We keep getting asked for a self-driving transfer cart by machine shops and assembly halls. A crane sets a die, a casting or a half-built machine on a flat deck, roughly in the middle, and the cart takes it to the next bay with nobody pushing. It has to carry 2 t and follow the magnetic strip and floor tags these customers already have. It must go forwards, backwards and sideways, turn on the spot, and stop within 10 mm of its mark. Loaded, I want at least 30 m/min. Floors are dusty concrete with joints up to 5 mm high and ramps up to 2°, and it must hold when parked on one. Count on an eight-hour shift, moving about half of the time. Customers have chargers for 51.2 V packs.

The deck needs at least 1.8 × 1.2 m of flat area, no more than 620 mm off the floor. With everything that sticks out, the cart must stay within 2.4 × 1.7 m to get through their doors. Keep it under 1,200 kg empty. Our riggers will lift it, deck on, with their M12 hoist rings, rated 500 kg each. People walk around it all day, so it has to meet ISO 3691-4, and someone at any corner must be able to stop it.

We'd build about 40 a year, to order. Price it in the middle of the market: not the cheapest, but no showpiece. We're a steel fabrication shop, so there's no money for moulds or dies. The big milling machine is always booked, so a frame can go on it once and no more. A drive has to come out for repair without cutting anything or stripping the cart.

The designer's answer:

**What the floor and the load ask**

I allow 1,000 kg for the cart, so 3,000 kg rolls when loaded. On 2° the slope pulls 3,000 × 9.81 × 0.035 = 1.03 kN. Rolling at 2 % adds 0.59 kN and a gentle start at 0.2 m/s² adds 0.60 kN, which makes 2.2 kN in all. The awkward demand is sideways travel on floors with 5 mm joints.

Two fixed drive wheels side by side would turn on the spot but never go sideways. Mecanum wheels go sideways, but on rollers of perhaps 50 mm. To climb a 5 mm step from rest, such a roller needs a push of 0.75 of its load; a 200 mm wheel needs 0.33. Two steered drive wheels do every move. If they also carried the load, a diagonal pair on an uneven floor could see 14.7 kN each, and wheel, bearings and steering ring would all grow to suit.

So I separate the jobs. Four bought twin-wheel casters carry, and two steered drive wheels on the centre line, 1,200 mm apart, are pressed down at 3.5 kN each by springs and their own weight. The casters keep 29.4 − 7.0 = 22.4 kN. If only two touch, each takes 11.2 kN, or 1,140 kg of its 1,800 kg rating.

**Keeping the drive wheels on the floor**

Each drive hangs on a swing plate, hinged 305 mm from the steering axis. Vertical guide columns would need long sliding bearings beside a motor that sweeps a radius of almost 300 mm. The arm needs two 20 mm pins in bronze bushes.

The hinge height matters. At the swing plate's own level, about 295 mm, each newton of pull would move 295/305 = 0.97 N of wheel load. In the bad direction the wheel would slip at 1.18 kN on a friction of 0.5, below the drive's rated 1.3 kN. I therefore drop the hinge to 90 mm on long lugs. The ratio falls to 0.3 and the wheel holds 1.52 kN.

Two springs of 15.5 N/mm, preloaded by 48 mm, press 565 mm from the hinge. They give 2 × 744 × 565/305 = 2.76 kN at the wheel, and the drive's own weight supplies the rest. Travel is 10 mm each way, between a bump post and a limit plate, and wheel load varies by 1.06 kN at either end. Driving sideways puts up to 2 kN across the hinge. On a single 15 mm fork lug that would be about 250 MPa, so a 6 mm web ties the four lugs together.

**Drive and steering**

A 1 kW, 3,000 rpm motor through 50:1 turns the 200 mm wheel at 60 rpm, which is 38 m/min. The climb needs 111 N m a wheel; the reducer gives 130 rated, and the drive 200 at peak. If the wheel sat on the reducer's 25 mm shaft, 40 mm from its face, 4.6 kN would bend that shaft at 120 MPa, reversing every turn. Instead the reducer lies inside a hollow steel spindle, and the hub runs round it on two 100 × 140 × 20 bearings. A floating spline in the hub's cap passes torque only. The 3 N m motor brake holds 150 N m at the wheel, or 1.5 kN, against the 1.03 kN of the ramp.

For steering, scrubbing a tyre with 72 mm of flat tread takes about 0.6 × 3,500 × 0.072/4 = 38 N m. A 400 W motor through 40:1 and a 22-tooth pinion on a 110-tooth slewing ring gives 180 N m rated. The controller allows ±120°, a switch trips at 124° and a screw head stops the turntable at 130°. Sideways travel and turning on the spot use 90°.

**A frame that sees the mill once**

The main beams are 100 × 100 × 6 box in S355, standing over the casters 1,460 mm apart. With half the payload at mid-span, each sees 9.81 kN × 1.46 m/4 = 3.6 kN m, about 60 MPa. Cross beams and stringers leave a largest open panel of 720 × 460 mm under the 10 mm deck plate. The deck is screwed on, so the battery and cables can be reached from above.

At 40 carts a year nearly all of the frame is sawn box or laser-cut plate, welded in a jig. Only the four drive seats need to be true. They are faced, tapped and reamed in one plane on the mill. The caster seats are tapped but not faced, and shims of 1 to 3 mm bring the casters level. Skirts, cabinet and trays are laser-cut, most of them bent. Pins, bushes, hubs and spindles are turned.

**People around it**

Two 270° laser scanners hang at diagonally opposite corners and see all round but for a small shadow; one in the middle of each end would leave the long sides poorly covered. From 0.63 m/s at 0.5 m/s², with 0.25 s of delay, the cart stops in 0.16 + 0.40 = 0.56 m, inside a 1 m field. On the brakes alone, down 2° of dusty floor, it needs 0.81 m. Eight bought safety edges, two to a face, run from corner to corner and sense contact while docking at 0.05 m/s. Each cut corner has a recessed stop button. An emergency stop takes the torque off all drives, opens two contactors in series and sets both brakes.

**Power and cables**

The 51.2 V, 105 Ah battery sits low in the middle. Servo drives and switchgear stand on an aluminium plate on one side, and the control cabinet is on the other. Eight cables rise through each steering axis into a loose loop of about 1.3 m, so full lock twists them by 120°/1.3 m = 92° a metre, against the 180° they allow. The holes they rise through have grommets or a gland, and a sheet guard keeps them off the tyre.

**Building and repairing it**

The frame is welded, machined and painted. Casters go on next, then each finished drive from below on two dowels and four M16 bolts. Cabinet and power plate slide in from the sides and the battery drops in from above. Skirts and deck come last. To take a drive out, the deck comes off (four screws and a crane), the guide sensor at that end is unscrewed because it stands 2 mm in the way, the cables are unplugged and drawn out, and the drive leaves the way it came, with the cart on stands.

**Against the brief**

- Payload 2 t: met on caster rating and beam stress, for loads near the middle that rest over the beams. A small, heavy piece standing between them is not covered: 2 t on a 100 mm foot in mid-panel would bend the 10 mm deck plate at roughly 300 MPa, and S235 yields at 235. Closer stringers or a thicker deck must be worked out before release.
- Strip and tags: to be tested on site. A bought magnetic guide sensor sits at the middle of each side and end, with one floor tag reader.
- Speed: met, 38 m/min.
- 2° ramp: holding is met with both brakes, even on dust with a friction of 0.3; one wheel alone could slide there. Climbing is met on a friction of 0.5. In a full 10 mm dip one wheel then grips only about 1.06 kN, enough for the steady climb (0.81 kN), and the other must make up the start. On dust both grip 0.3 × 7.0 = 2.1 kN, short of the 2.2 kN, and with one wheel's load down by 1.06 kN in such a dip only 0.3 × 5.94 = 1.78 kN. The controller must therefore start uphill at 0.03 m/s², which takes 1.71 kN. Starting uphill on dust is to be tested.
- 5 mm joints: not met from rest; rolling, to be tested. Two leading casters need 0.33 × 11.2 = 3.7 kN from rest, and the drives peak at 4 kN but grip only about 3.5 kN on a friction of 0.5. The cart should take joints rolling, not start against them. After a stop against one, the controller must back off for a run-up, its length to be tested. Whether customers have room for that is still to be asked; if not, it takes larger caster wheels and more grip.
- Sideways and turning: the steering range allows both, but with 2 t on board they are not met from rest on dust, and otherwise to be tested. Swinging loaded casters round from rest takes an estimated 2.45 kN of the 2.6 kN rated, so direction changes belong on level floor. On dust this exceeds the 2.1 kN of grip, so the controller must steer over while the cart creeps, not at rest; the room it needs is to be tested. On a ramp, 2.45 + 1.03 = 3.48 kN exceeds the rating, so this stays open: stronger drives with more grip, or the customers' word that level floor is enough.
- Stopping within 10 mm: to be tested.
- Shift: to be tested. Half-time driving at about 270 W average plus 170 W of controls is 3.5 kWh of 5.4.
- Chargers: met on voltage, 51.2 V. The socket is live only through its pilot contacts, so each customer's charger lead is to be checked.
- Deck: met, 2,000 × 1,380 mm at 550 mm.
- Overall size: met, 2,132 × 1,512 mm over the safety edges.
- Mass: met, at about 1,020 kg by my sum of the pieces; weigh the first cart.
- Lifting: met on ring load from a spreader beam, not on a plain four-leg sling. At 45° three rings would take about 480 kg each, but the stiff frame can hang on two, and two alone would be overloaded, at 721 kg each. The manual must therefore have the cart hang from a spreader beam, 800 mm long like the distance between the rings, with a two-leg sling at each end. This loads all four with 1,020/(4 × 0.707) = 361 kg. Through the deck each ring needs a 35 mm bolt and a foot wider than the 27 mm countersink; the riggers' rings are to be checked for both.
- ISO 3691-4: to be tested. The end guide sensors stand in the scan plane and shade a strip reaching about 23 mm past the skirt at the far corner. Two safety edges of 316 mm to a face would leave 490 mm open in the middle of each end and 810 mm in the middle of each side, and the sides another 190 mm before each cut corner. Someone standing there could be crushed unsensed during docking, so the edges are 600 mm long on the ends and 910 mm on the sides. They cover each face from corner to corner, and pass above the window on the control side. The cut corners themselves have none, so a leg caught between one and a wall may go unsensed; they need edges of their own, or a field that stays on there, and then a test. A sideways emergency stop of the empty cart comes near to lifting a caster; the margin is to be calculated from the weighed cart, and the brakes set to close one after the other if it is too thin.
- Stop at every corner: met.
- No moulds or dies of our own, one visit of the frame to the mill: met.
- Drive removal: met, from below, with the deck and one guide sensor off.
- Price: not costed. It needs quotes for the bought parts, our shop hours and the prices of comparable carts.

design.py (build123d, millimetres) builds the pieces and their assembly, and ends with product, the parts list, where each made piece names the folder of its shop programs. Its other words: bodies: what moves as one, the first standing still; joins: how the copies of a body hold; joints: a tree, each at 0 in the pose drawn; stops: copies that meet at the end of a range; couples: gears, screws, belts and cables; rolls: how it runs on the floor; springs: their two ends; cables: drawn only; order: each copy with the way it comes from, and how far; show: about six seconds of the product at work; along: threaded on before the wire is fixed; carries: the load of its use; yearly: how many are made in a year; spec: the ratings, loads, sizes and flows of such a product; drives: what moves each axis; tools: tool points with their payload. Part 1 of 5:

FILE: design.py
"""AGV transfer cart for 2 t: a welded frame on four casters and two sprung, steered drive wheels."""

import math
from functools import cache

from build123d import *


# ---------------------------------------------------------------- sizes

# Deck and skirts
LENGTH, WIDTH, HEIGHT, CORNER_CUT, OVERHANG = 2000, 1380, 550, 85, 4
DECK_T, SKIRT_T, SKIRT_BOTTOM = 10, 3, 80
FRAME_TOP = HEIGHT - DECK_T
SKIRT_TOP = FRAME_TOP - 1
SKIRT_X, SKIRT_Y = LENGTH / 2 - OVERHANG, WIDTH / 2 - OVERHANG
FRAME_X, FRAME_Y = SKIRT_X - SKIRT_T, SKIRT_Y - SKIRT_T
SEAM_X, SEAM_GAP, SEAM_SCREW = 710, 2, 20
SKIRT_SCREW_Z, END_SCREW_Y = (96, 528), 410
SIDE_SCREW_X, RETURN_SCREW_X = (SEAM_SCREW - SEAM_X, 0, SEAM_X - SEAM_SCREW), SEAM_X + SEAM_SCREW
WINDOW_X, WINDOW_Z = (-400, 350), (158, 415)
SERVICE_X, SERVICE_Z = (-170, 170), (145, 275)
DECK_EYES = (600, 770)  # four M12 holes with flush plugs, for the DIN 580 eyes that lift the deck off
CLEARANCE = {3: 3.4, 4: 4.5, 5: 5.5, 6: 6.6, 8: 9, 10: 11, 12: 13.5, 16: 17.5}

# Safety edges and corner fittings
# Two edges cover each face from corner to corner; their screws and leads miss the posts, and the side ones pass above the window.
SIDE_EDGE_L, END_EDGE_L, EDGE_H, EDGE_OUT, EDGE_CAP_T = 910, 600, 42, 70, 4
SIDE_EDGE_X, SIDE_EDGE_Z, END_EDGE_Y, END_EDGE_Z = 456, 440, 301, 431
EDGE_SCREW, EDGE_LEAD_D, READER_LEAD_D = 200, 8, 8
EDGE_RAIL, EDGE_BASE, EDGE_SLOT, EDGE_NECK = (30, 15), 9, (24, 4), 14  # the C-rail and its T-slot
EDGE_WALL, EDGE_WEB, EDGE_WEB_W, EDGE_CAP_RECESS = 3, (57, 59), 26, 1.5  # the web under the contact strip can go in by 39
BEZEL_D, BEZEL_T, BEZEL_PCD, STOP_Z, LAMP_Z = 100, 4, 90, 369, 254
CUP_D, CUP_BORE, CUP_DEPTH, CUP_FLOOR = 78, 72, 15, 3  # 16 of finger room round the stop button, whose rim stands proud of the bezel
SWITCH_HOLE = 22.3  # IEC 60947-5-1 mounting hole

# Frame: box sections as (width, height, wall, corner radius)
MAIN, CROSS, RAIL, BEARER = (100, 100, 6, 12), (80, 100, 5, 10), (30, 40, 4, 6), (40, 60, 4, 6)
BEAM_Y, INNER_X, CASTER_X, STRINGER_Y, BEARER_X = 510, 400, 730, 270, 210
BEAM_Z, BEAM_BOTTOM = FRAME_TOP - MAIN[1] / 2, FRAME_TOP - MAIN[1]
RAIL_X, RAIL_Y, RAIL_CUT = FRAME_X - RAIL[0] / 2, FRAME_Y - RAIL[0] / 2, 82
TOP_RAIL_Z, LOW_RAIL_Z, FLOOR_Z = FRAME_TOP - RAIL[1] / 2, SKIRT_BOTTOM + RAIL[1] / 2, SKIRT_BOTTOM + RAIL[1]
END_PLATE_T = 4
MAIN_L, CROSS_L, STRINGER_L = 2 * (FRAME_X - RAIL[0] - END_PLATE_T), 2 * BEAM_Y - MAIN[0], 2 * INNER_X - CROSS[0]
TOP_SIDE_L, TOP_END_L, TOP_CORNER_L = 2 * (FRAME_X - RAIL_CUT), 2 * (FRAME_Y - RAIL_CUT), RAIL_CUT * math.sqrt(2)
LOW_SIDE_L, LOW_END_L, SILL_L, BEARER_L = 1720, 1080, 740, 2 * (FRAME_Y - RAIL[0])
POST_L, OUTRIGGER_L = FRAME_TOP - RAIL[1] - FLOOR_Z, FRAME_Y - RAIL[0] - BEAM_Y - MAIN[0] / 2
POST_X, END_POST_Y, REAR_SILL_Y, MITRE, VENT_D = (-SEAM_X, -420, 420, SEAM_X), 350, -390, 22.5, 6
SEAT_T, CASTER_SEAT, DRIVE_SEAT, GUSSET = 20, (240, 210), (CROSS[0], 430, 19), (60, 150, 10)
TOW_LUG, TOW_EYE, TOW_Y, TOW_Z = (60, 60, 10), (32, 25), 280, 90
CORNER_PLATE_T, BOSS_D, BOSS_COLLAR, BOSS_THREAD = 6, 25, (40, 8), 30

# Twin-wheel casters
# In the scan plane their treads sweep a radius of 152, and so stay behind the scanners' line at every angle.
CASTER_Y, CASTER_H, CASTER_D, CASTER_W, CASTER_TRAIL = 465, 245, 200, 50, 60
CASTER_TRACK, CASTER_CAMBER = 60, 1.5  # the crowned wheels roll round each other when the fork swivels
CASTER_PLATE, CASTER_HOLES = (200, 160, 10), (160, 120)
SHIM_T = 2  # chosen from 1 to 3 at each seat, to bring the casters into one plane
SEAT_Z = CASTER_H + SHIM_T
CASTER_POST_L = BEAM_BOTTOM - SEAT_Z - SEAT_T

# Suspension, from the steering axis toward the cart's end
DRIVE_X, PLATE_T, MODULE_BOLT_Y, DOWEL_Y, DOWEL = 600, 15, 190, 140, (12, 28)
DOWEL_PRESS, DOWEL_SLIP = DOWEL[0], DOWEL[0] + 0.1  # H7 for the m6 dowels in the upper plate; free in the seats
MODULE_BOLT_X = (INNER_X - DRIVE_X, CASTER_X - DRIVE_X)
UPPER_TOP, SWING_Z = BEAM_BOTTOM - DRIVE_SEAT[2], 288
UPPER_Z, SWING_TOP = UPPER_TOP - PLATE_T, SWING_Z + PLATE_T
UPPER_X, UPPER_WAIST, UPPER_TAIL = (-340, 335), 110, 175
SWING_X, SWING_W, CABLE_HOLE, GROMMET_HOLE, TOOLING_HOLE = (-265, 305), 300, 116, 90, (-200, 110)
# The hinge lies under the axle's height, just outside the motor's sweep: a newton of pull or braking moves 0.3 N of wheel load.
HINGE_X, HINGE_Z, PIN_D, BUSH_D, BUSH_FLANGE, LEAD_IN = -305, 90, 20, 25, (36, 3), 0.5
SWING_LUG_T, SWING_LUG_R, FORK_R, LUG_PLAY = 20, 23, 25, 0.7
HINGE_Y = (SWING_W + SWING_LUG_T) / 2
SWING_KNEE, FORK_HEAD = (-14, 36, 135), (75, 80)  # from the hinge: back, front and height; reach and depth
SWING_ARM = (150, 305, 385)  # from the hinge: end of the haunch, start of the taper, and tip
SWING_FLANGE = (-9, 8, 30)  # from the swing plate's top: the arm's lower edge, the top of its tip, and its crest
FORK_WEB, FORK_WINDOW, SWING_RIB = (386, 280, 6), (220, 180), (SWING_W, 50, 10)
FORK_INNER = HINGE_Y - SWING_LUG_T / 2 - 2 - PLATE_T
FORK_OUTER = HINGE_Y + SWING_LUG_T / 2 + BUSH_FLANGE[1] + LUG_PLAY
PIN_SHIM = (20.1, 28, 1)  # chosen from 0.3 to 1.5, to take up what the welded fork leaves
PIN_GRIP, PIN_HEAD = FORK_OUTER + PLATE_T - FORK_INNER + PIN_SHIM[2] + 0.2, (28, 5)
SPRING_X, SPRING_Y, SPRING_HOLE = 260, 85, 78
SPRING_WIRE, SPRING_D, SPRING_COILS, SPRING_FREE, SPRING_FITTED = 7, 63, 9, 188, 140  # 3.5 kN on each drive wheel; the empty cart keeps 3.0 kN on its casters
MANDREL_FLANGE, MANDREL_D, MANDREL_L, JACK_SEAT = (68, 6), 45, 40, (17, 3)
SPRING_Z = SWING_TOP + MANDREL_FLANGE[1]
CAP_SIZE, CAP_T, CAP_SPACER, CAP_SCREW_Y = (50, 340), 20, (25, 6, 55), 147
CAP_Z = UPPER_TOP + CAP_SPACER[2]
BUMP_D, BUMP_L = 30, 84
LIMIT_T, LIMIT_R, LIMIT_W, LIMIT_X, LIMIT_LIP_Z, LIMIT_SCREW = 6, 9, 80, (284, 331), 268, (298, 22)

# Steering
TABLE_Z, TABLE_R, TABLE_LOBE, RING_RECESS = 225, 140, 44, 2
TABLE_TOP, RING_TOP = TABLE_Z + PLATE_T, SWING_Z + RING_RECESS
MODULE, RING_TEETH, PINION_TEETH, BACKLASH = 2.5, 110, 22, 0.2
PINION_X = MODULE * (RING_TEETH + PINION_TEETH) / 2
RING_BORE, RACE_D, RING_BODY_D, INNER_PCD, OUTER_PCD, RING_SCREWS = 150, 210, 262, 176, 240, 8
INNER_RING_Z, TEETH_Z, RING_COUNTERBORE = (TABLE_TOP - RING_RECESS, 280), (250, 275), 14
PINION_HUB_D, FEEDBACK_HUB_D, FEEDBACK_Z, FEEDBACK_SET_Z = 32, 28, (238, 252, 270), 245
FEEDBACK_SHAFT, FEEDBACK_SHAFT_L, FEEDBACK_PILOT, FEEDBACK_PCD = 10, 30, 36, 48
GUARD_T, GUARD_R, GUARD_TOP, GUARD_END, GUARD_SCREW, GUARD_THREAD = 1.5, 42, 286, 26, 85, 11
# The limit dog trips a switch at 124 degrees, and still covers it where it meets a stop screw at 130.
STEER_RANGE, SWITCH_ANGLE, STOP_ANGLE = 120, 134, 143
DOG, DOG_SCREW, DOG_SINK = (42, 20, 8), 11, 13.6

# Traction, along the wheel's axis from its middle
WHEEL_D, WHEEL_W, HUB_D, HUB_LIP_D = 200, 80, 170, 176
HUB_Y = (-WHEEL_W / 2, WHEEL_W / 2 + 6)
BEARING, BEARING_GAP, SEAL = (100, 140, 20), 24, (110, 130, 12)
BEARING_END = BEARING_GAP / 2 + BEARING[2]
SPINDLE_END, SPINDLE_WALL, SPINDLE_BORE = -40, 12, 82
SPINDLE_FLANGE, SPINDLE_PCD, SPINDLE_SPIGOT = (146, 14), 124, 8
CHEEK_Y, CHEEK_T, CHEEK_W, CHEEK_R, CHEEK_NOTCH = 64, 20, 180, 78, (108, 24)
CHEEK_GUSSET, CHEEK_GUSSET_X = (52, 44, 10), 66
DRIVE_CAP_T, DRIVE_CAP_RECESS, DRIVE_CAP_PCD, DRIVE_CAP_BOSS = 18, 8, 155, (44, 52)
SPLINE_TEETH, SPLINE_SHAFT, SPLINE_HUB, SPLINE_PLAY, SPLINE_PLUG = 18, (22.2, 24.75), (22.5, 25.1), 0.14, (32, 7)
BRAKE_D, BRAKE_L, BRAKE_PCD, ENCODER_D, ENCODER_L, ENCODER_PCD = 76, 34, 64, 38, 34, 46
TAIL_SHAFT, TAIL_FLAT, ENCODER_SHAFT = 12, 5, 8

# Cables through the steering axis: diameter, lane in the flat clamps, and place in the round bundle
LANES = {"traction motor": (10, 0, (0, 5)), "traction brake": (5, 19, (9, 6)), "traction encoder": (6, -18, (-9, 6)), "steering motor": (8, 11, (0, -5)),
         "steering encoder": (6, 26, (8, -7)), "steering angle": (6, -10, (-8, -7)), "steering left": (4, 33, (11, -1)), "steering right": (4, -26, (-11, -1))}
CLAMP, CLAMP_HOLE_Z, CLAMP_SCREW, CLAMP_THREAD, TABLE_CLAMP_Y = (104, 14, 17), 9, 44, 8.5, (-70, 94)
BRIDGE, BRIDGE_Y, BRIDGE_Z = (CASTER_X - INNER_X - CROSS[0], 30, 6), 225, BEAM_BOTTOM + CROSS[3]
BRIDGE_X, BRIDGE_TOP, BRIDGE_CLAMP_X = (INNER_X + CASTER_X) / 2, BRIDGE_Z + BRIDGE[2], 505
RISER_LOBE, RISER_T, RISER_PCD, RISER_POST = 6, 3, 136, (7, 25, 8)  # the posts: flats, height and stud
RISER_Z = INNER_RING_Z[0] + RISER_POST[1]
GLAND_D, GLAND_THREAD, GLAND_FLATS, GLAND_H = 40, 12, 46, 36
GLAND_Z = RISER_Z + RISER_T
LOOP_R, ARCH_Z, LOOP_Y, LOOP_Z = 105, 375, -320, BEAM_BOTTOM + 15  # the service loop: its radius, where it leaves the axis, and the middle of its U
LOOP_TRAY_Y, LOOP_EAR, LOOP_SCREW_Y, LOOP_WINDOW, LOOP_WINDOW_Y = -445, (BRIDGE[0] + 110, 40), 245, 140, -20

# Gear motors as sold
TRACTION = dict(size=80, ratio=50, length=132, pilot=60, pcd=70, screw=6, shaft=25, shaft_l=55, collar=5,
                motor_l=125, motor_pilot=70, motor_pcd=90, motor_screw=5, motor_shaft=19, motor_key=(6, 6, 20, 3.5), plugs=((0, -35),))
STEERING = dict(size=60, ratio=40, length=72, pilot=40, pcd=52, screw=5, shaft=16, shaft_l=49, collar=6, key=(5, 5, 32, 3),
                motor_l=100, motor_pilot=50, motor_pcd=70, motor_screw=4, motor_shaft=14, motor_key=(5, 5, 20, 3), plugs=((-4, -30), (4, -80)))
MOTOR_FLANGE, MOTOR_SHAFT_L, PLUG_H = 10, 25, 14

# Sensors under the skirt
GUIDE, GUIDE_END_X, GUIDE_SIDE_TOP = (350, 20, 62), 943, 116
GUIDE_LEAD_Y = 4  # the lead leaves the top inboard of its middle
GUIDE_END_TOP = 82
GUIDE_SLOT, GUIDE_SCREW_Z = (8, 48), (62, 94)  # the end sensors can be set 8 to 48 above the floor; the side ones stay above the scan plane
BRACKET_Y, BRACKET_W, BRACKET_Z, BRACKET_T, BRACKET_SLOT = 160, 36, (52, 77.5, 171), 3, (114, 156)
SCANNER_X, SCANNER_Y, SCANNER_Z, SCANNER_PCD = 915, 620, 22, 56  # as far out as the cut corner allows; they scan 47 above the floor
TAG_X, TAG, MARK_X, MARK = 742, (68, 14, 18), 640, (40, 14, 14)
STRAP, STRAP_TAIL, STRAP_Y, STRAP_SCREW_Z, STRAP_SLOT, STRAP_WASHER = (30, 118, 3), (70, 30), 300, (80, 100), 8, (6.4, 12, 1.6)

# Control cabinet
CABINET_W, CABINET_Z, CABINET_FRONT, CABINET_T = 744, (173, 386), -631, 2
CABINET_BACK, ROOF_LIP, FLOOR_LIP, GASKET_T, GASKET_W = -413, 42, 22, 3, 16
FACE_SPACER = (4.3, 8, 2)  # the face stops on these with the foam squeezed by a third
FACE_Z, FACE_Y = (175, 361), CABINET_FRONT - FACE_SPACER[2] - CABINET_T
FACE_X, JAMB_X = (-CABINET_W / 2, 342), 322  # the face comes out through the window
FACE_SCREW_X, FACE_SCREW_Z = (-360, -130, 100, 330), (183, 353)
SCREEN_X, SCREEN_Z, SCREEN, SCREEN_GLASS = -243, 268, (210, 158, 6), (168, 100)
SCREEN_CUTOUT, SCREEN_SCREWS = (192, 138), (202, 120)
SWITCH_X, SWITCH_PITCH, SWITCH_Z, LEGEND_T = -100, 75, 274, 1
SOCKET_X, SOCKET_Z = (-60, 15), 214
SHELF_T, SHELF_SCREW_X, CABINET_PAD = 3, (-300, 0, 300), (30, 20)
SHELF_Z = FLOOR_Z + RAIL[0]
SILL_Y = (RAIL[1] / 2 - FRAME_Y, REAR_SILL_Y)
PAD_Y, PAD_SCREW_X = (-612, -436), 330
DIN_X, DIN_Z, DIN_L, DIN_SCREW = 165, 280, 266, 95
ENTRY_X, ENTRY_T, ENTRY_COLUMNS, ENTRY_ROWS, ENTRY_SCREW = 332, 14, (-13, 13), (-45, -27, -9, 9, 27, 45), 66
BOARD, BOARD_HOLES, STANDOFF_L = (56, 100, 1.6), (46, 90), 10
BOARD_PLUGS = dict(supply=(-19, 32), inputs=(8, 32), outputs=(8, -32))

# Battery, power plate and cable ways
BATTERY, TRAY_T, TRAY_LIP, TRAY_SCREW_Y = (500, 340, 260), 3, 30, 140
BATTERY_Z = FLOOR_Z + TRAY_T + 4
BATTERY_TOP = BATTERY_Z + BATTERY[2]
CLAMP_BAR, ROD_Y, ROD_L = (40, 440, 10), 202, 310
POWER_X, POWER_Y, POWER_T, POWER_SCREW_Y = 375, (228, 620), 8, (243, 590)
POWER_TOP = FLOOR_Z + POWER_T
SERVO_X, TRACTION_SERVO_Y, STEERING_SERVO_Y = 275, 315, 417
TRACTION_SERVO, STEERING_SERVO = (170, 110, 55), (170, 76, 45)
SWITCHGEAR = {  # length, width and height of its cover, and where each stands
    "Bus bar": ((240, 34, 44), [(0, 270)]), "Brake terminal": ((140, 24, 40), [(0, 315)]), "Branch fuses": ((240, 66, 44), [(0, 378)]),
    "Precharge resistor": ((110, 24, 30), [(-45, 432)]), "Chopper": ((130, 40, 44), [(115, 440)]),
    "Fuse": ((134, 36, 46), [(125, 490)]), "Contactor": ((88, 44, 104), [(-135, 490), (-30, 490), (290, 490)]),
    "Control fuse": ((84, 24, 42), [(-260, 490)]), "Charge fuse": ((84, 24, 42), [(290, 590)]), "Standby battery": ((140, 70, 76), [(-298, 575)]),
}
PANEL, PANEL_T, PANEL_FOOT, PANEL_HOOD, PANEL_SCREW_X = (380, 160), 3, 55, 62, (-175, 175)
PANEL_Y, PANEL_Z = POWER_Y[1] - 2, 210
ISOLATOR_X, CHARGE_X, PANEL_HOLE, PANEL_PITCH = 20, 115, 52, 68
PANEL_SMALL = {"Sounder": (-60, 242), "Antenna": (-125, PANEL_Z), "Release switch": (-60, 180)}
TRAY, TRAY_SHEET, TRAY_Z, TRAY_SCREW, SIDE_TRAY_X = (320, 50, 52, 14), 1.5, 424, (100, 40), 570
BOX, BOX_X, BOX_Z, BOX_SCREW, BOX_PORTS = (180, 50, 32), 830, 503, (82, -16), (-65, -39, -13, 13, 39, 65)

# Fasteners: standard, thread and length
SCREWS = {
    "Deck screw": ("ISO10642", 12, 30), "Skirt screw": ("ISO7380", 6, 20), "Edge screw": ("ISO4762", 5, 12),
    "Bezel screw": ("ISO7380", 4, 16), "Caster screw": ("ISO4017", 12, 25), "Module bolt": ("ISO4017", 16, 35),
    "Jack screw": ("ISO4017", 16, 60), "Cap screw": ("ISO4762", 12, 90), "Mandrel screw": ("ISO4762", 10, 35),
    "Limit plate screw": ("ISO4762", 8, 35), "Outer ring screw": ("ISO4762", 10, 35), "Inner ring screw": ("ISO4762", 10, 40),
    "Limit bolt": ("ISO10642", 6, 20), "Deck plug": ("ISO4026", 12, 10), "Stop screw": ("ISO4762", 8, 12), "Spindle screw": ("ISO4762", 10, 35),
    "Traction reducer screw": ("ISO4762", 6, 20), "Drive cap screw": ("ISO4762", 8, 30), "Traction motor screw": ("ISO4762", 5, 20),
    "Brake screw": ("ISO4762", 4, 40), "Encoder screw": ("ISO4762", 3, 8), "Steering reducer screw": ("ISO4762", 5, 25),
    "Steering motor screw": ("ISO4762", 4, 20), "Pinion screw": ("ISO4762", 5, 16), "Feedback screw": ("ISO4762", 4, 20),
    "Set screw": ("ISO4026", 4, 10), "Guard screw": ("ISO7380", 5, 10), "Clamp screw": ("ISO4762", 5, 25),
    "Bracket screw": ("ISO7380", 6, 20), "End guide screw": ("ISO7380", 6, 35),
    "Side guide screw": ("ISO4762", 6, 35), "Scanner screw": ("ISO4762", 5, 16), "Reader screw": ("ISO4762", 4, 16),
    "Strap screw": ("ISO7380", 6, 20), "Shelf screw": ("ISO7380", 6, 20), "Pad screw": ("ISO4762", 6, 30),
    "Face screw": ("ISO7380", 4, 10), "Screen screw": ("ISO4762", 3, 6), "Rail screw": ("ISO7380", 5, 6),
    "Entry screw": ("ISO4762", 5, 20), "Board screw": ("ISO4762", 3, 6), "Battery tray screw": ("ISO7380", 6, 20),
    "Power plate screw": ("ISO4762", 6, 25), "Gear screw": ("ISO4762", 5, 12), "Panel screw": ("ISO4762", 5, 10),
    "Socket screw": ("ISO4762", 5, 16), "Cable tray screw": ("ISO7380", 5, 10), "Box screw": ("ISO4762", 5, 40),
    "Riser screw": ("ISO7380", 4, 10), "Loop tray screw": ("ISO7380", 5, 10),
}
SOCKET_HEADS = {3: (5.5, 2.5), 4: (7, 3), 5: (8.5, 4), 6: (10, 5), 8: (13, 6), 10: (16, 8), 12: (18, 10)}
BUTTON_HEADS = {4: (7.6, 2.5), 5: (9.5, 3), 6: (10.5, 4)}
LOCK_NUTS = {4: (7, 3.2, 5), 5: (8, 4.7, 6.2), 6: (10, 5.2, 7), 8: (13, 6.8, 9.2)}  # ISO 10511: flats, metal height, whole height
RIVET_NUTS = {6: (9, 11, 15, 9.5), 8: (11, 13, 18, 12.5)}  # hole, countersunk head, length as set, thread behind the bulge
PITCH = {3: 0.5, 4: 0.7, 5: 0.8, 6: 1, 8: 1.25, 10: 1.5, 12: 1.75, 16: 2}

UP, DOWN, EAST, WEST, NORTH, SOUTH = (0, 0, 1), (0, 0, -1), (1, 0, 0), (-1, 0, 0), (0, 1, 0), (0, -1, 0)
ON_BASE = (Align.CENTER, Align.CENTER, Align.MIN)
SIDES = (-1, 1)

# ---------------------------------------------------------------- features


def polar(radius, angle):
    return radius * math.cos(math.radians(angle)), radius * math.sin(math.radians(angle))


def bolt_circle(pcd, count, z=0, start=None):
    """Points on a pitch circle; the first lies half a step from +X."""
    start = 180 / count if start is None else start
    return [(*polar(pcd / 2, start + 360 * k / count), z) for k in range(count)]


def corners(size, z=0, x=0, y=0):
    return [(x + i * size[0] / 2, y + j * size[1] / 2, z) for i in SIDES for j in SIDES]


def facing(point, way=UP, along=None):
    """The place of a part whose Z points this way, and whose X points along."""
    return Plane(point, x_dir=along, z_dir=way).location


def holes(points, d, depth, way=UP):
    with Locations(*[facing(point, way) for point in points]):
        Cylinder(d / 2, depth, align=ON_BASE, mode=Mode.SUBTRACT)


def pegs(points, d, height, way=UP):
    with Locations(*[facing(point, way) for point in points]):
        Cylinder(d / 2, height, align=ON_BASE)


def lead_in(d, z, way):
    """A chamfer at the mouth of a bore; way points into it."""
    with Locations(facing((0, 0, z), way)):
        Cone(d / 2 + LEAD_IN, d / 2, LEAD_IN, align=ON_BASE, mode=Mode.SUBTRACT)


def block(xs, ys, zs, mode=Mode.ADD):
    with Locations((min(xs), min(ys), min(zs))):
        Box(abs(xs[1] - xs[0]), abs(ys[1] - ys[0]), abs(zs[1] - zs[0]), align=(Align.MIN,) * 3, mode=mode)


def span(size, middle=0):
    return middle - size / 2, middle + size / 2


def outline(points, plane=Plane.XY, radius=0):
    """A polygon whose normal is the plane's, with its corners rounded."""
    clockwise = sum(a[0] * b[1] - a[1] * b[0] for a, b in zip(points, [*points[1:], points[0]])) < 0
    with BuildSketch(plane) as sketch:
        Polygon(*(points[::-1] if clockwise else points), align=None)
        if radius:
            fillet(sketch.vertices(), radius)
    return sketch.sketch


def pad(xs, ys, radius, z=0):
    return outline([(xs[0], ys[0]), (xs[1], ys[0]), (xs[1], ys[1]), (xs[0], ys[1])], Plane.XY.offset(z), radius)


def hexagon(flats, z=0):
    return outline([polar(flats / math.sqrt(3), 60 * k) for k in range(6)], Plane.XY.offset(z))


def turned(profile, mode=Mode.ADD):
    """Revolves points (radius, z) about Z."""
    revolve(outline(profile, Plane.XZ), Axis.Z, mode=mode)


def ring_profile(bore, outside, z0, z1, edge=0.5):
    a, b = bore / 2, outside / 2
    return [(a + edge, z0), (b - edge, z0), (b, z0 + edge), (b, z1 - edge), (b - edge, z1), (a + edge, z1), (a, z1 - edge), (a, z0 + edge)]


def folded(plane, middle_line, thickness, radius):
    """The section of a sheet that is bent along its middle line, with this inside radius."""
    with BuildSketch(plane) as sketch:
        with BuildLine():
            FilletPolyline(*middle_line, radius=radius + thickness / 2)
        trace(line_width=thickness)
    return sketch.sketch


def tangent_lug(half_base, height, radius):
    """A lug round the origin that stands on a base at y = height."""
    lean = math.atan2(height, half_base) - math.copysign(math.acos(radius / math.hypot(half_base, height)), height)
    x, y = radius * math.cos(lean), radius * math.sin(lean)
    with BuildSketch() as sketch:
        with BuildLine():
            Polyline((-x, y), (-half_base, height), (half_base, height), (x, y))
            ThreePointArc((x, y), (0, -math.copysign(radius, height)), (-x, y))
        make_face()
    return sketch.sketch


def gear_section(teeth, z, phase=0, bore=0):
    """Involute teeth, 20 degrees; the first is centred phase pitches from +X."""
    pitch = MODULE * teeth / 2
    base, tip, root = pitch * math.cos(math.radians(20)), pitch + MODULE, pitch - 1.25 * MODULE
    involute = lambda r: math.degrees(math.tan(math.acos(base / r)) - math.acos(base / r))
    half = lambda r: 90 / teeth - math.degrees(BACKLASH / 2 / pitch) + involute(pitch) - involute(max(r, base))
    flank = lambda side: [polar(r, side * half(r)) for r in (max(root, base), pitch, tip)]
    with BuildSketch() as tooth:
        with BuildLine():
            for side in SIDES:
                ThreePointArc(*flank(side))
            ThreePointArc(flank(-1)[2], (tip, 0), flank(1)[2])
            Polyline(flank(-1)[0], polar(root - 1, -half(root)), polar(root - 1, half(root)), flank(1)[0])
        make_face()
    with BuildSketch(Plane.XY.offset(z)) as sketch:
        Circle(root)
        if bore:
            Circle(bore / 2, mode=Mode.SUBTRACT)
        with PolarLocations(0, teeth, start_angle=phase * 360 / teeth):
            add(tooth.sketch)
    return sketch.sketch


def spline_outline(inside, outside, play=0):
    """The teeth of the traction shaft between two diameters, with flanks of 30 degrees, made wider by the play."""
    middle = (SPLINE_HUB[0] + SPLINE_SHAFT[1]) / 4
    half = lambda r: math.degrees((math.pi * middle / SPLINE_TEETH / 2 + play / 2 - (r - middle) * math.tan(math.radians(30))) / r)
    flanks = [(inside / 2, -1), (outside / 2, -1), (outside / 2, 1), (inside / 2, 1)]
    return [polar(r, 360 * k / SPLINE_TEETH + side * half(r)) for k in range(SPLINE_TEETH) for r, side in flanks]


def box_tube(section, length, mitre=0):
    """Box section along X. A mitre leaves the length on the -Y face."""
    width, height, wall, radius = section
    with BuildSketch(Plane.YZ) as sketch:
        RectangleRounded(width, height, radius)
        RectangleRounded(width - 2 * wall, height - 2 * wall, radius - wall, mode=Mode.SUBTRACT)
    extrude(sketch.sketch, amount=length / 2, both=True)
    for side in SIDES if mitre else ():
        way = polar(1, mitre)
        split(bisect_by=Plane((side * length / 2, -width / 2, 0), z_dir=(side * way[0], way[1], 0)), keep=Keep.BOTTOM)


def cut_corner(inset):
    """The leg of the cut corner on an outline that lies so far inside the deck's."""
    return CORNER_CUT - inset * (2 - math.sqrt(2))


# ---------------------------------------------------------------- frame

BOSS_POINTS = corners((2 * INNER_X, 2 * BEAM_Y))
SCANNER_SCREWS = bolt_circle(SCANNER_PCD, 3, start=225)
READER_SCREW_X = [x + side * (size[0] / 2 - 8) for x, size in ((TAG_X, TAG), (MARK_X, MARK)) for side in SIDES]


def make_main_beam():
    with BuildPart() as beam:
        box_tube(MAIN, MAIN_L)
        holes([(side * INNER_X, 0, -MAIN[1] / 2) for side in SIDES], BOSS_D, MAIN[1])
        for x, pitch, z in ((SIDE_TRAY_X, TRAY_SCREW[0], TRAY_Z + TRAY_SCREW[1]), (BOX_X, BOX_SCREW[0], BOX_Z + BOX_SCREW[1])):
            holes([(i * x + j * pitch, -MAIN[0] / 2, z - BEAM_Z) for i in SIDES for j in SIDES], 5, MAIN[2], NORTH)
    return beam.part


def make_end_plate():
    with BuildPart() as plate:
        extrude(pad(span(MAIN[0] - 4), span(MAIN[1] - 4), MAIN[3] - 2), END_PLATE_T)
    return plate.part


def make_rail_plug():
    width, height, wall, radius = RAIL
    inside = (width - 2 * wall + 0.08, height - 2 * wall + 0.08)
    with BuildPart() as plug:
        extrude(pad(span(width - 1), span(height - 1), radius), 3)
        extrude(pad(span(inside[0] - 3), span(inside[1] - 3), 1.5, -10), 10)
        for z in (-10, -7, -4):
            extrude(pad(span(inside[0]), span(inside[1]), radius - wall, z), 1)
        extrude(pad(span(inside[0] - 6), span(inside[1] - 6), 1, -10), 10, mode=Mode.SUBTRACT)
    return plug.part


def make_cross_beam():
    with BuildPart() as beam:
        box_tube(CROSS, CROSS_L)
        holes([(side * TRAY_SCREW[0], CROSS[0] / 2, TRAY_Z + TRAY_SCREW[1] - BEAM_Z) for side in SIDES], 5, CROSS[2], SOUTH)
        holes([(side * LOOP_SCREW_Y, 0, -CROSS[1] / 2) for side in SIDES], 5, CROSS[2])
    return beam.part


def vented_tube(section, length):
    with BuildPart() as tube:
        box_tube(section, length)
        holes([(0, section[0] / 2, 0)], VENT_D, section[2], SOUTH)
    return tube.part


def make_stringer():
    return vented_tube(CROSS, STRINGER_L)


def make_post():
    return vented_tube(RAIL, POST_L)


def make_outrigger():
    return vented_tube(RAIL, OUTRIGGER_L)


def make_caster_post():
    return vented_tube(MAIN, CASTER_POST_L)


def rivet_holes(points, wall, way, d=6):
    """Countersunk for rivet nuts; way points into the tube."""
    hole, head, _, _ = RIVET_NUTS[d]
    holes(points, hole, wall, way)
    with Locations(*[facing(point, way) for point in points]):
        Cone(head / 2, hole / 2, (head - hole) / 2, align=ON_BASE, mode=Mode.SUBTRACT)


def skirt_holes(xs, z):
    rivet_holes([(x, -RAIL[0] / 2, z) for x in xs], RAIL[2], NORTH)


def make_top_side_rail():
    with BuildPart() as rail:
        box_tube(RAIL, TOP_SIDE_L, MITRE)
        skirt_holes([*SIDE_SCREW_X, -RETURN_SCREW_X, RETURN_SCREW_X], SKIRT_SCREW_Z[1] - TOP_RAIL_Z)
    return rail.part


def make_top_end_rail():
    with BuildPart() as rail:
        box_tube(RAIL, TOP_END_L, MITRE)
        skirt_holes([-END_SCREW_Y, END_SCREW_Y], SKIRT_SCREW_Z[1] - TOP_RAIL_Z)
    return rail.part


def make_top_corner_rail():
    with BuildPart() as rail:
        box_tube(RAIL, TOP_CORNER_L, MITRE)
    return rail.part


def make_lower_side_rail():
    with BuildPart() as rail:
        box_tube(RAIL, LOW_SIDE_L)
        skirt_holes([*SIDE_SCREW_X, -RETURN_SCREW_X, RETURN_SCREW_X], SKIRT_SCREW_Z[0] - LOW_RAIL_Z)
        rivet_holes([(side * BRACKET_Y, RAIL[0] / 2, GUIDE_SCREW_Z[1] - LOW_RAIL_Z) for side in SIDES], RAIL[2], SOUTH)
        holes([(x, 0, -RAIL[1] / 2) for x in READER_SCREW_X], 4, RAIL[2])
        holes([(x, 0, -RAIL[1] / 2) for x in (TAG_X, MARK_X)], READER_LEAD_D, RAIL[1])
    return rail.part


def make_lower_end_rail():
    with BuildPart() as rail:
        box_tube(RAIL, LOW_END_L)
        skirt_holes([-END_SCREW_Y, -BRACKET_Y, BRACKET_Y, END_SCREW_Y], SKIRT_SCREW_Z[0] - LOW_RAIL_Z)
    return rail.part


def make_bearer():
    top = BEARER[1] / 2
    with BuildPart() as bearer:
        box_tube(BEARER, BEARER_L)
        rivet_holes([(side * ROD_Y, 0, top) for side in SIDES], BEARER[2], DOWN, 8)
        rivet_holes([(x, 0, top) for x in (-TRAY_SCREW_Y, TRAY_SCREW_Y, *POWER_SCREW_Y)], BEARER[2], DOWN)
        rivet_holes([(STRAP_Y, -BEARER[0] / 2, z - FLOOR_Z + top) for z in STRAP_SCREW_Z], BEARER[2], NORTH)
    return bearer.part


def make_sill():
    with BuildPart() as sill:
        box_tube(RAIL, SILL_L)
        rivet_holes([(x, RAIL[0] / 2, 0) for x in SHELF_SCREW_X], RAIL[2], SOUTH)
    return sill.part


def make_caster_seat():
    with BuildPart() as seat:
        extrude(pad(span(CASTER_SEAT[0]), span(CASTER_SEAT[1]), 15), SEAT_T)
        holes(corners(CASTER_HOLES), 12, SEAT_T)
    return seat.part


def make_caster_shim():
    with BuildPart() as shim:
        extrude(pad(span(CASTER_PLATE[0]), span(CASTER_PLATE[1]), 15), SHIM_T)
        holes(corners(CASTER_HOLES), CLEARANCE[12], SHIM_T)
    return shim.part


def make_drive_seat():
    """Its top, as it lies here, is milled and faces the drive module."""
    width, length, thickness = DRIVE_SEAT
    with BuildPart() as seat:
        extrude(pad(span(width), span(length), 10), thickness)
        holes([(0, side * MODULE_BOLT_Y, 0) for side in SIDES], 16, thickness)
        holes([(0, -DOWEL_Y, 0)], DOWEL_SLIP, thickness)
    return seat.part


def make_tow_lug():
    """Takes a tow hook behind the lower end rail."""
    length, width, thickness = TOW_LUG
    with BuildPart() as lug:
        with BuildSketch() as plan:
            Rectangle(length, width, align=(Align.MAX, Align.CENTER))
            fillet(plan.vertices().group_by(Axis.X)[0], width / 3)
        extrude(amount=thickness)
        holes([(-TOW_EYE[0], 0, 0)], TOW_EYE[1], thickness)
    return lug.part


def make_cable_bridge():
    with BuildPart() as bridge:
        block(span(BRIDGE[0]), span(BRIDGE[1]), (0, BRIDGE[2]))
        holes([(BRIDGE_CLAMP_X - BRIDGE_X + side * CLAMP_SCREW, 0, 0) for side in SIDES], 5, BRIDGE[2])
    return bridge.part


def gusset(size, toe=10):
    width, height, thickness = size
    with BuildPart() as plate:
        extrude(outline([(0, 0), (width, 0), (width, toe), (toe, height), (0, height)]), thickness)
    return plate.part


def make_caster_gusset():
    return gusset(GUSSET)


def make_corner_plate():
    """Ties the lower rails together; its origin is the scanner's axis."""
    x, y, cut = RAIL_X + 5 - SCANNER_X, RAIL_Y + 5 - SCANNER_Y, 72
    u, v = LOW_SIDE_L / 2 - 40 - SCANNER_X, LOW_END_L / 2 - 30 - SCANNER_Y
    with BuildPart() as plate:
        extrude(outline([(u, y), (u, y - 30), (x - 30, v), (x, v), (x, y - cut), (x - cut, y)], radius=5), CORNER_PLATE_T)
        holes(SCANNER_SCREWS, CLEARANCE[5] + 0.5, CORNER_PLATE_T)
        holes([(0, 0, 0)], 22, CORNER_PLATE_T)
    return plate.part


# Tapped M12 for a deck screw or, in its place and with the deck on, a 500 kg swivel hoist ring with a 35 mm bolt
BOSS_R = BOSS_D / 2 - 0.15
BOSS_PROFILE = [(0, -BOSS_COLLAR[1]), (BOSS_COLLAR[0] / 2 - 1, -BOSS_COLLAR[1]), (BOSS_COLLAR[0] / 2, 1 - BOSS_COLLAR[1]), (BOSS_COLLAR[0] / 2, 0),
                (BOSS_R, 0), (BOSS_R, MAIN[1] - 1), (BOSS_R - 1, MAIN[1]), (0, MAIN[1])]


def make_lifting_boss():
    with BuildPart() as boss:
        turned(BOSS_PROFILE)
        holes([(0, 0, MAIN[1])], 12, BOSS_THREAD, DOWN)
    return boss.part


# ---------------------------------------------------------------- deck, skirts and what they carry

DECK_SINK = 27.2
FACET = (SKIRT_X - cut_corner(OVERHANG) / 2, SKIRT_Y - cut_corner(OVERHANG) / 2)
BEZELS = [facing((FACET[0], side * FACET[1], z), (1, side, 0), (-side, 1, 0)) for z in (STOP_Z, LAMP_Z) for side in SIDES]


def make_deck():
    with BuildPart() as deck:
        with BuildSketch() as plan:
            Rectangle(LENGTH, WIDTH)
            chamfer(plan.vertices(), CORNER_CUT)
        extrude(amount=DECK_T)
        with Locations(*corners((2 * INNER_X, 2 * BEAM_Y), DECK_T)):
            CounterSinkHole(CLEARANCE[12] / 2, DECK_SINK / 2, counter_sink_angle=90)
        holes(corners(DECK_EYES), 12, DECK_T)
    return deck.part


def side_skirt(window_x, window_z):
    """Flat, with Y as the height above the floor."""
    with BuildPart() as skirt:
        extrude(pad(span(2 * SEAM_X - SEAM_GAP), (SKIRT_BOTTOM, SKIRT_TOP), 1), SKIRT_T)
        extrude(pad(window_x, window_z, 2), SKIRT_T, mode=Mode.SUBTRACT)
        holes([(x, z, 0) for x in SIDE_SCREW_X for z in SKIRT_SCREW_Z], CLEARANCE[6], SKIRT_T)
        holes([(i * SIDE_EDGE_X + j * EDGE_SCREW, SIDE_EDGE_Z, 0) for i in SIDES for j in SIDES], CLEARANCE[5], SKIRT_T)
        holes([(side * SIDE_EDGE_X, SIDE_EDGE_Z, 0) for side in SIDES], EDGE_LEAD_D, SKIRT_T)
    return skirt.part


def make_control_skirt():
    return side_skirt(WINDOW_X, WINDOW_Z)


def make_service_skirt():
    return side_skirt(SERVICE_X, SERVICE_Z)


def make_end_skirt():
    x, y, cut = SKIRT_X - SKIRT_T / 2, SKIRT_Y - SKIRT_T / 2, cut_corner(OVERHANG + SKIRT_T / 2)
    half = [(SEAM_X + SEAM_GAP / 2, y), (x - cut, y), (x, y - cut)]
    with BuildPart() as skirt:
        section = folded(Plane.XY.offset(SKIRT_BOTTOM), half + [(u, -v) for u, v in half[::-1]], SKIRT_T, SKIRT_T)
        extrude(section, SKIRT_TOP - SKIRT_BOTTOM, dir=UP)
        for side in SIDES:
            holes([(RETURN_SCREW_X, side * FRAME_Y, z) for z in SKIRT_SCREW_Z], CLEARANCE[6], SKIRT_T, (0, side, 0))
            holes([(FRAME_X, side * END_SCREW_Y, z) for z in SKIRT_SCREW_Z], CLEARANCE[6], SKIRT_T, EAST)
            holes([(FRAME_X, side * END_EDGE_Y + j * EDGE_SCREW, END_EDGE_Z) for j in SIDES], CLEARANCE[5], SKIRT_T, EAST)
            holes([(FRAME_X, side * END_EDGE_Y, END_EDGE_Z)], EDGE_LEAD_D, SKIRT_T, EAST)
            block((FRAME_X, SKIRT_X), span(BRACKET_W + 2, side * BRACKET_Y), (SKIRT_BOTTOM, BRACKET_Z[2] + 1), Mode.SUBTRACT)
        for bezel in BEZELS:
            face = Plane(bezel)
            holes([face.origin], CUP_D + 1, SKIRT_T + 1, -face.z_dir)
            holes([face.from_local_coords(p) for p in bolt_circle(BEZEL_PCD, 4)], CLEARANCE[4], SKIRT_T + 1, -face.z_dir)
    return skirt.part


# The safety edge is sold to length, tested and sealed. It runs along X and stands out along Y.
SIDE_BODY_L, END_BODY_L = SIDE_EDGE_L - 2 * EDGE_CAP_T, END_EDGE_L - 2 * EDGE_CAP_T


def t_slot(play):
    neck, head, shoulder = EDGE_NECK / 2 - play, EDGE_SLOT[0] / 2 - play, EDGE_BASE + EDGE_SLOT[1]
    half = [(EDGE_RAIL[1], neck), (shoulder, neck), (shoulder, head), (EDGE_BASE + play, head)]
    return outline(half + [(y, -z) for y, z in half[::-1]], Plane.YZ)


def cushion_section(plane, root, wall=0):
    """A bullet nose: parallel at the root, drawn in by a wide arc to a round tip."""
    high, shoulder, nose, tip = EDGE_H / 2 - wall, 24, EDGE_OUT - 12, 15 - wall
    with BuildSketch(plane) as sketch:
        with BuildLine():
            Polyline((shoulder, high), (root, high), (root, -high), (shoulder, -high))
            for side in SIDES:
                TangentArc((shoulder, side * high), (nose - wall / 3, side * tip), tangent=(1, 0))
            ThreePointArc((nose - wall / 3, tip), (EDGE_OUT - wall, 0), (nose - wall / 3, -tip))
        make_face()
    return sketch.sketch


def edge_rail(length):
    with BuildPart() as rail:
        block(span(length), (0, EDGE_RAIL[1]), span(EDGE_RAIL[0]))
        extrude(t_slot(0), length / 2, both=True, mode=Mode.SUBTRACT)
        holes([(side * EDGE_SCREW, 0, 0) for side in SIDES], 5, EDGE_BASE, NORTH)
        holes([(0, 0, 0)], EDGE_LEAD_D, EDGE_BASE, NORTH)
    return rail.part


def edge_cushion(length):
    """A closed profile whose foot the rail holds. The contact strip lies in a chamber of the nose; the hollow behind it is the overtravel."""
    along = span(length)
    with BuildPart() as cushion:
        extrude(cushion_section(Plane.YZ, 0), length / 2, both=True)
        extrude(cushion_section(Plane.YZ, EDGE_RAIL[1] + EDGE_WALL, EDGE_WALL), length / 2, both=True, mode=Mode.SUBTRACT)
        block(along, EDGE_WEB, span(EDGE_WEB_W))
        block(along, (0, EDGE_RAIL[1]), span(EDGE_RAIL[0] + 0.4), Mode.SUBTRACT)
        extrude(t_slot(0.5), length / 2, both=True)
        holes([(0, 0, 0)], 4.5, EDGE_WEB[1], NORTH)
    return cushion.part


def make_edge_cap():
    with BuildPart() as cap:
        extrude(cushion_section(Plane.XY, 0), EDGE_CAP_T, dir=UP)
        extrude(cushion_section(Plane.XY.offset(EDGE_CAP_T), EDGE_WALL, EDGE_WALL), EDGE_CAP_RECESS, dir=DOWN, mode=Mode.SUBTRACT)
    return cap.part


def contact_strip(length):
    with BuildPart() as strip:
        extrude(outline([(0, -7), (4, -7), (6, -4), (6, 4), (4, 7), (0, 7)], Plane.YZ), length / 2 - 4, both=True)
    return strip.part


BEZEL_PROFILE = [(SWITCH_HOLE / 2, -CUP_DEPTH - CUP_FLOOR), (CUP_D / 2 - 1, -CUP_DEPTH - CUP_FLOOR), (CUP_D / 2, 1 - CUP_DEPTH - CUP_FLOOR), (CUP_D / 2, 0),
                 (BEZEL_D / 2, 0), (BEZEL_D / 2, BEZEL_T - 1), (BEZEL_D / 2 - 1, BEZEL_T), (CUP_BORE / 2 + 1, BEZEL_T), (CUP_BORE / 2, BEZEL_T - 1),
                 (CUP_BORE / 2, -CUP_DEPTH), (SWITCH_HOLE / 2, -CUP_DEPTH)]


def make_bezel():
    with BuildPart() as bezel:
        turned(BEZEL_PROFILE)
        holes(bolt_circle(BEZEL_PCD, 4), CLEARANCE[4], BEZEL_T)
    return bezel.part


# ---------------------------------------------------------------- suspension

MODULE_BOLTS = [(x, side * MODULE_BOLT_Y) for x in MODULE_BOLT_X for side in SIDES]
DOWELS = [(MODULE_BOLT_X[0], DOWEL_Y), (MODULE_BOLT_X[1], -DOWEL_Y)]
TOOLING_HOLES = [(TOOLING_HOLE[0], side * TOOLING_HOLE[1]) for side in SIDES]
SPRINGS = [(SPRING_X, side * SPRING_Y) for side in SIDES]
CAP_SCREWS = [(SPRING_X, side * CAP_SCREW_Y) for side in SIDES]
LIMIT_SCREWS = [(LIMIT_SCREW[0], side * LIMIT_SCREW[1]) for side in SIDES]


def at_height(points, z):
    return [(p[0], p[1], z) for p in points]


def make_upper_plate():
    wide, (inner, outer) = DRIVE_SEAT[1] / 2, MODULE_BOLT_X
    half = [(UPPER_X[0], wide), (inner + 45, wide), (inner + 80, UPPER_WAIST), (outer - 80, UPPER_WAIST),
            (outer - 45, wide), (outer + 45, wide), (SPRING_X + CAP_SIZE[0] / 2, UPPER_TAIL), (UPPER_X[1], UPPER_WAIST)]
    with BuildPart() as plate:
        extrude(outline(half + [(x, -y) for x, y in half[::-1]], radius=15), PLATE_T)
        holes([(0, 0, 0)], GROMMET_HOLE, PLATE_T)
        holes(at_height(SPRINGS, 0), SPRING_HOLE, PLATE_T)
        holes(at_height(MODULE_BOLTS, 0), CLEARANCE[16], PLATE_T)
        holes(at_height(DOWELS, 0), DOWEL_PRESS, PLATE_T)
        holes(at_height(CAP_SCREWS, 0), 12, PLATE_T)
        holes(at_height(LIMIT_SCREWS, 0), CLEARANCE[8], PLATE_T)
    return plate.part


def make_swing_plate():
    """Lies here with its underside up; the milled recess centres and seats the geared ring."""
    with BuildPart() as plate:
        with BuildSketch() as plan:
            with Locations((sum(SWING_X) / 2, 0)):
                Rectangle(SWING_X[1] - SWING_X[0], SWING_W)
            fillet(plan.vertices().group_by(Axis.X)[-1], 25)
        extrude(amount=PLATE_T)
        holes([(0, 0, 0)], CABLE_HOLE, PLATE_T)
        holes([(0, 0, PLATE_T)], RING_BODY_D, RING_RECESS, DOWN)
        holes(bolt_circle(OUTER_PCD, RING_SCREWS) + at_height([*SPRINGS, (SPRING_X, 0), *TOOLING_HOLES], 0), CLEARANCE[10], PLATE_T)
    return plate.part


def hinge_lug(radius, upper, thickness, bore):
    """Round below the hinge's axis; the upper corners run from its front to its back."""
    with BuildPart() as lug:
        with BuildSketch():
            with BuildLine():
                Polyline((radius, 0), *upper, (-radius, 0))
                ThreePointArc((-radius, 0), (0, -radius), (radius, 0))
            make_face()
        extrude(amount=thickness, dir=UP)
        holes([(0, 0, 0)], bore, thickness)
        lead_in(bore, 0, UP)
        lead_in(bore, thickness, DOWN)
    return lug.part


def make_fork_lug():
    top, (reach, depth) = UPPER_Z - HINGE_Z, FORK_HEAD
    return hinge_lug(FORK_R, [(FORK_R, top - depth), (reach, top - 10), (reach, top), (-FORK_R, top)], PLATE_T, PIN_D)


def make_swing_lug():
    """Its arm is welded along the swing plate's side as a flange, past the steering axis; its knee keeps clear of the turning motor and its cables."""
    (back, front, knee), (haunch, taper, tip) = SWING_KNEE, SWING_ARM
    lower, nose, crest = (SWING_TOP - HINGE_Z + z for z in SWING_FLANGE)
    arm = [(front, knee), (haunch, lower), (tip, lower), (tip, nose), (taper, crest), (front, crest), (back, knee)]
    return hinge_lug(SWING_LUG_R, arm, SWING_LUG_T, BUSH_D)


def make_fork_web():
    """Braces the four fork lugs against side loads; its origin is the middle of its top edge."""
    width, height, thickness = FORK_WEB
    with BuildPart() as web:
        extrude(pad(span(width), (-height, 0), 3), thickness)
        extrude(pad(span(FORK_WINDOW[0]), span(FORK_WINDOW[1], -height / 2), 30), thickness, mode=Mode.SUBTRACT)
    return web.part


def make_swing_rib():
    with BuildPart() as rib:
        block(span(SWING_RIB[0]), (-SWING_RIB[1], 0), (0, SWING_RIB[2]))
    return rib.part

def make_dowel():
    d, length = DOWEL
    with BuildPart() as dowel:
        turned([(0, 0), (0.4 * d, 0), (d / 2, 0.1 * d), (d / 2, length - 0.1 * d), (0.4 * d, length), (0, length)])
    return dowel.part


BUSH_R, PIN_R = BUSH_D / 2 + 0.035, PIN_D / 2 - 0.05  # 0.07 tight in the lug; 0.1 of play on the pin, half of it left once pressed
BUSH_PROFILE = [(PIN_D / 2, -BUSH_FLANGE[1]), (BUSH_FLANGE[0] / 2, -BUSH_FLANGE[1]), (BUSH_FLANGE[0] / 2, 0), (BUSH_R, 0), (BUSH_R, SWING_LUG_T - 1),
                (BUSH_R - 0.5, SWING_LUG_T), (PIN_D / 2 + 0.5, SWING_LUG_T), (PIN_D / 2, SWING_LUG_T - 0.5)]
PIN_PROFILE = [(0, -PIN_HEAD[1]), (PIN_HEAD[0] / 2 - 1, -PIN_HEAD[1]), (PIN_HEAD[0] / 2, 1 - PIN_HEAD[1]), (PIN_HEAD[0] / 2, 0), (PIN_R, 0),
               (PIN_R, PIN_GRIP + 4), (PIN_R - 1, PIN_GRIP + 5), (0, PIN_GRIP + 5)]
PIN_GROOVE = (19, PIN_GRIP, PIN_GRIP + 1.3)  # DIN 471, 20 x 1.2
MANDREL_PROFILE = [(0, 0), (MANDREL_FLANGE[0] / 2 - 0.5, 0), (MANDREL_FLANGE[0] / 2, 0.5), (MANDREL_FLANGE[0] / 2, MANDREL_FLANGE[1]), (MANDREL_D / 2, MANDREL_FLANGE[1]),
                   (MANDREL_D / 2, MANDREL_L / 2), (MANDREL_D / 2 - 4, MANDREL_L), (0, MANDREL_L)]
BUMP_PROFILE = [(0, 0), (BUMP_D / 2 - 1, 0), (BUMP_D / 2, 1), (BUMP_D / 2, BUMP_L - 1), (BUMP_D / 2 - 1, BUMP_L), (0, BUMP_L)]
BUMP_THREAD, MANDREL_THREAD = 26, 26


def make_hinge_bush():
    with BuildPart() as bush:
        turned(BUSH_PROFILE)
    return bush.part


def groove(size):
    d, z0, z1 = size
    turned([(d / 2, z0), (d / 2 + 5, z0), (d / 2 + 5, z1), (d / 2, z1)], Mode.SUBTRACT)


def make_hinge_pin():
    with BuildPart() as pin:
        turned(PIN_PROFILE)
        groove(PIN_GROOVE)
    return pin.part


def make_spring():
    with BuildPart() as spring:
        pegs([(0, 0, 0)], SPRING_D, SPRING_FITTED)
        holes([(0, 0, 0)], SPRING_D - 2 * SPRING_WIRE, SPRING_FITTED)
    return spring.part


def make_mandrel():
    """Screwed to the swing plate, or turned over to take the jack screw's tip."""
    with BuildPart() as mandrel:
        turned(MANDREL_PROFILE)
        holes([(0, 0, 0)], 10, MANDREL_THREAD)
        holes([(0, 0, 0)], *JACK_SEAT)
    return mandrel.part


def make_spring_cap():
    with BuildPart() as cap:
        extrude(pad(span(CAP_SIZE[0], SPRING_X), span(CAP_SIZE[1]), 12), CAP_T)
        holes(at_height(SPRINGS, 0), 16, CAP_T)
        holes(at_height(CAP_SCREWS, 0), CLEARANCE[12], CAP_T)
    return cap.part


def make_cap_spacer():
    d, wall, length = CAP_SPACER
    with BuildPart() as spacer:
        pegs([(0, 0, 0)], d, length)
        holes([(0, 0, 0)], d - 2 * wall, length)
    return spacer.part


def make_bump_stop():
    with BuildPart() as stop:
        turned(BUMP_PROFILE)
        holes([(0, 0, 0)], 10, BUMP_THREAD)
    return stop.part


def make_limit_plate():
    top, lip, web = UPPER_Z - LIMIT_T / 2, LIMIT_LIP_Z - LIMIT_T / 2, LIMIT_X[1] - LIMIT_T / 2
    with BuildPart() as plate:
        extrude(folded(Plane.XZ, [(LIMIT_X[0], top), (web, top), (web, lip), (LIMIT_X[0], lip)], LIMIT_T, LIMIT_R), LIMIT_W / 2, both=True)
        holes(at_height(LIMIT_SCREWS, UPPER_Z), CLEARANCE[8], LIMIT_T, DOWN)
    return plate.part


def swing_to(x, z, height):
    """The angle by which the swing plate lifts its point (x, z) to this height."""
    run, rise = x - HINGE_X, z - HINGE_Z
    return math.degrees(math.asin((height - HINGE_Z) / math.hypot(run, rise)) - math.atan2(rise, run))


DROP_ANGLE = swing_to(SWING_X[1], SWING_Z, LIMIT_LIP_Z)
BUMP_ANGLE = swing_to(SPRING_X + BUMP_D / 2 - 1, SWING_TOP + BUMP_L, UPPER_Z)

# ---------------------------------------------------------------- steering and traction

LIMIT_BOLTS = [(side * DOG_SCREW, OUTER_PCD / 2) for side in SIDES]
STOP_SCREWS = [polar(OUTER_PCD / 2, 90 + side * STOP_ANGLE) for side in SIDES]
LIMIT_SWITCHES = [polar(OUTER_PCD / 2, 90 + side * SWITCH_ANGLE) for side in SIDES]
REDUCER_SCREWS = [(PINION_X + x, y) for x, y, _ in bolt_circle(STEERING["pcd"], 4)]
FEEDBACK_SCREWS = [(x - PINION_X, y) for x, y, _ in bolt_circle(FEEDBACK_PCD, 3, start=0)]
RISER_POSTS = bolt_circle(RISER_PCD, 3, start=0)
LOOP_SCREWS = corners((CASTER_X - INNER_X, 2 * LOOP_SCREW_Y))
TABLE_LEAN = math.degrees(math.acos((TABLE_R - TABLE_LOBE) / PINION_X))


def on_flank(along, out=0, i=1, j=1):
    """A place on one of the turntable's four straight edges, so far along from its round middle, facing outward."""
    x, y = polar(1, TABLE_LEAN)
    return facing((i * (x * (TABLE_R + out) + y * along), j * (y * (TABLE_R + out) - x * along), PLATE_T / 2), (i * x, j * y, 0), UP)


def make_turntable():
    (x, y), (u, v) = polar(TABLE_R, TABLE_LEAN), polar(TABLE_LOBE, TABLE_LEAN)
    with BuildPart() as table:
        with BuildSketch():
            with BuildLine():
                for i in SIDES:
                    ThreePointArc((-x, i * y), (0, i * TABLE_R), (x, i * y))
                    ThreePointArc((i * (PINION_X + u), -v), (i * (PINION_X + TABLE_LOBE), 0), (i * (PINION_X + u), v))
                    for j in SIDES:
                        Line((i * x, j * y), (i * (PINION_X + u), j * v))
            make_face()
        extrude(amount=PLATE_T, dir=UP)
        holes([(0, 0, 0)], CABLE_HOLE, PLATE_T)
        holes([(0, 0, PLATE_T)], RACE_D, RING_RECESS, DOWN)
        holes([(PINION_X, 0, 0)], STEERING["pilot"], PLATE_T)
        holes([(-PINION_X, 0, 0)], FEEDBACK_PILOT, PLATE_T)
        holes(bolt_circle(INNER_PCD, RING_SCREWS), 10, PLATE_T)
        for points, d in ((RISER_POSTS, 4), (STOP_SCREWS, 8), (LIMIT_SWITCHES, 12), (REDUCER_SCREWS, CLEARANCE[5]), (FEEDBACK_SCREWS, CLEARANCE[4])):
            holes(at_height(points, 0), d, PLATE_T)
        holes([(side * CLAMP_SCREW, y, 0) for y in TABLE_CLAMP_Y for side in SIDES], 5, CLAMP_THREAD)
        with Locations(*[on_flank(GUARD_SCREW, -GUARD_THREAD, i, j) for i in SIDES for j in SIDES]):
            Cylinder(5 / 2, GUARD_THREAD, align=ON_BASE, mode=Mode.SUBTRACT)
    return table.part


def make_gear_guard():
    """Wraps one lobe of the turntable, and keeps fingers from its pinion."""
    x, y, _ = on_flank(GUARD_END, GUARD_T / 2).position
    nose = (TABLE_R + GUARD_T / 2) / math.cos(math.radians(TABLE_LEAN))
    with BuildPart() as guard:
        extrude(folded(Plane.XY, [(x, y), (nose, 0), (x, -y)], GUARD_T, GUARD_R), GUARD_TOP - TABLE_Z, dir=UP)
        with Locations(*[on_flank(GUARD_SCREW, 0, 1, j) for j in SIDES]):
            Cylinder(CLEARANCE[5] / 2, GUARD_T, align=ON_BASE, mode=Mode.SUBTRACT)
    return guard.part


def make_limit_dog():
    """Hangs under the geared ring, its top as it lies here toward the switches."""
    length, width, thickness = DOG
    with BuildPart() as dog:
        extrude(pad(span(length), span(width), 1), thickness)
        with Locations(*[(side * DOG_SCREW, 0, thickness) for side in SIDES]):
            CounterSinkHole(CLEARANCE[6] / 2, DOG_SINK / 2, counter_sink_angle=90)
    return dog.part


def make_cable_guard():
    """Lies under both clamps, between the cables and the tyre."""
    near, far = TABLE_CLAMP_Y
    with BuildPart() as guard:
        extrude(pad(span(CLAMP[0]), (near - CLAMP[1] / 2, far + CLAMP[1] / 2), 3), GUARD_T)
        holes([(side * CLAMP_SCREW, y, 0) for y in TABLE_CLAMP_Y for side in SIDES], CLEARANCE[5], GUARD_T)
    return guard.part


def make_riser_plate():
    """Stands on three posts in the slewing ring's bore, and holds the cables' gland on the steering axis."""
    with BuildPart() as plate:
        extrude(outline([polar(RISER_PCD / 2 + 2 * RISER_LOBE, 120 * k) for k in range(3)], radius=RISER_LOBE), RISER_T)
        holes([(0, 0, 0)], GLAND_D + 0.5, RISER_T)
        holes(RISER_POSTS, CLEARANCE[4], RISER_T)
    return plate.part
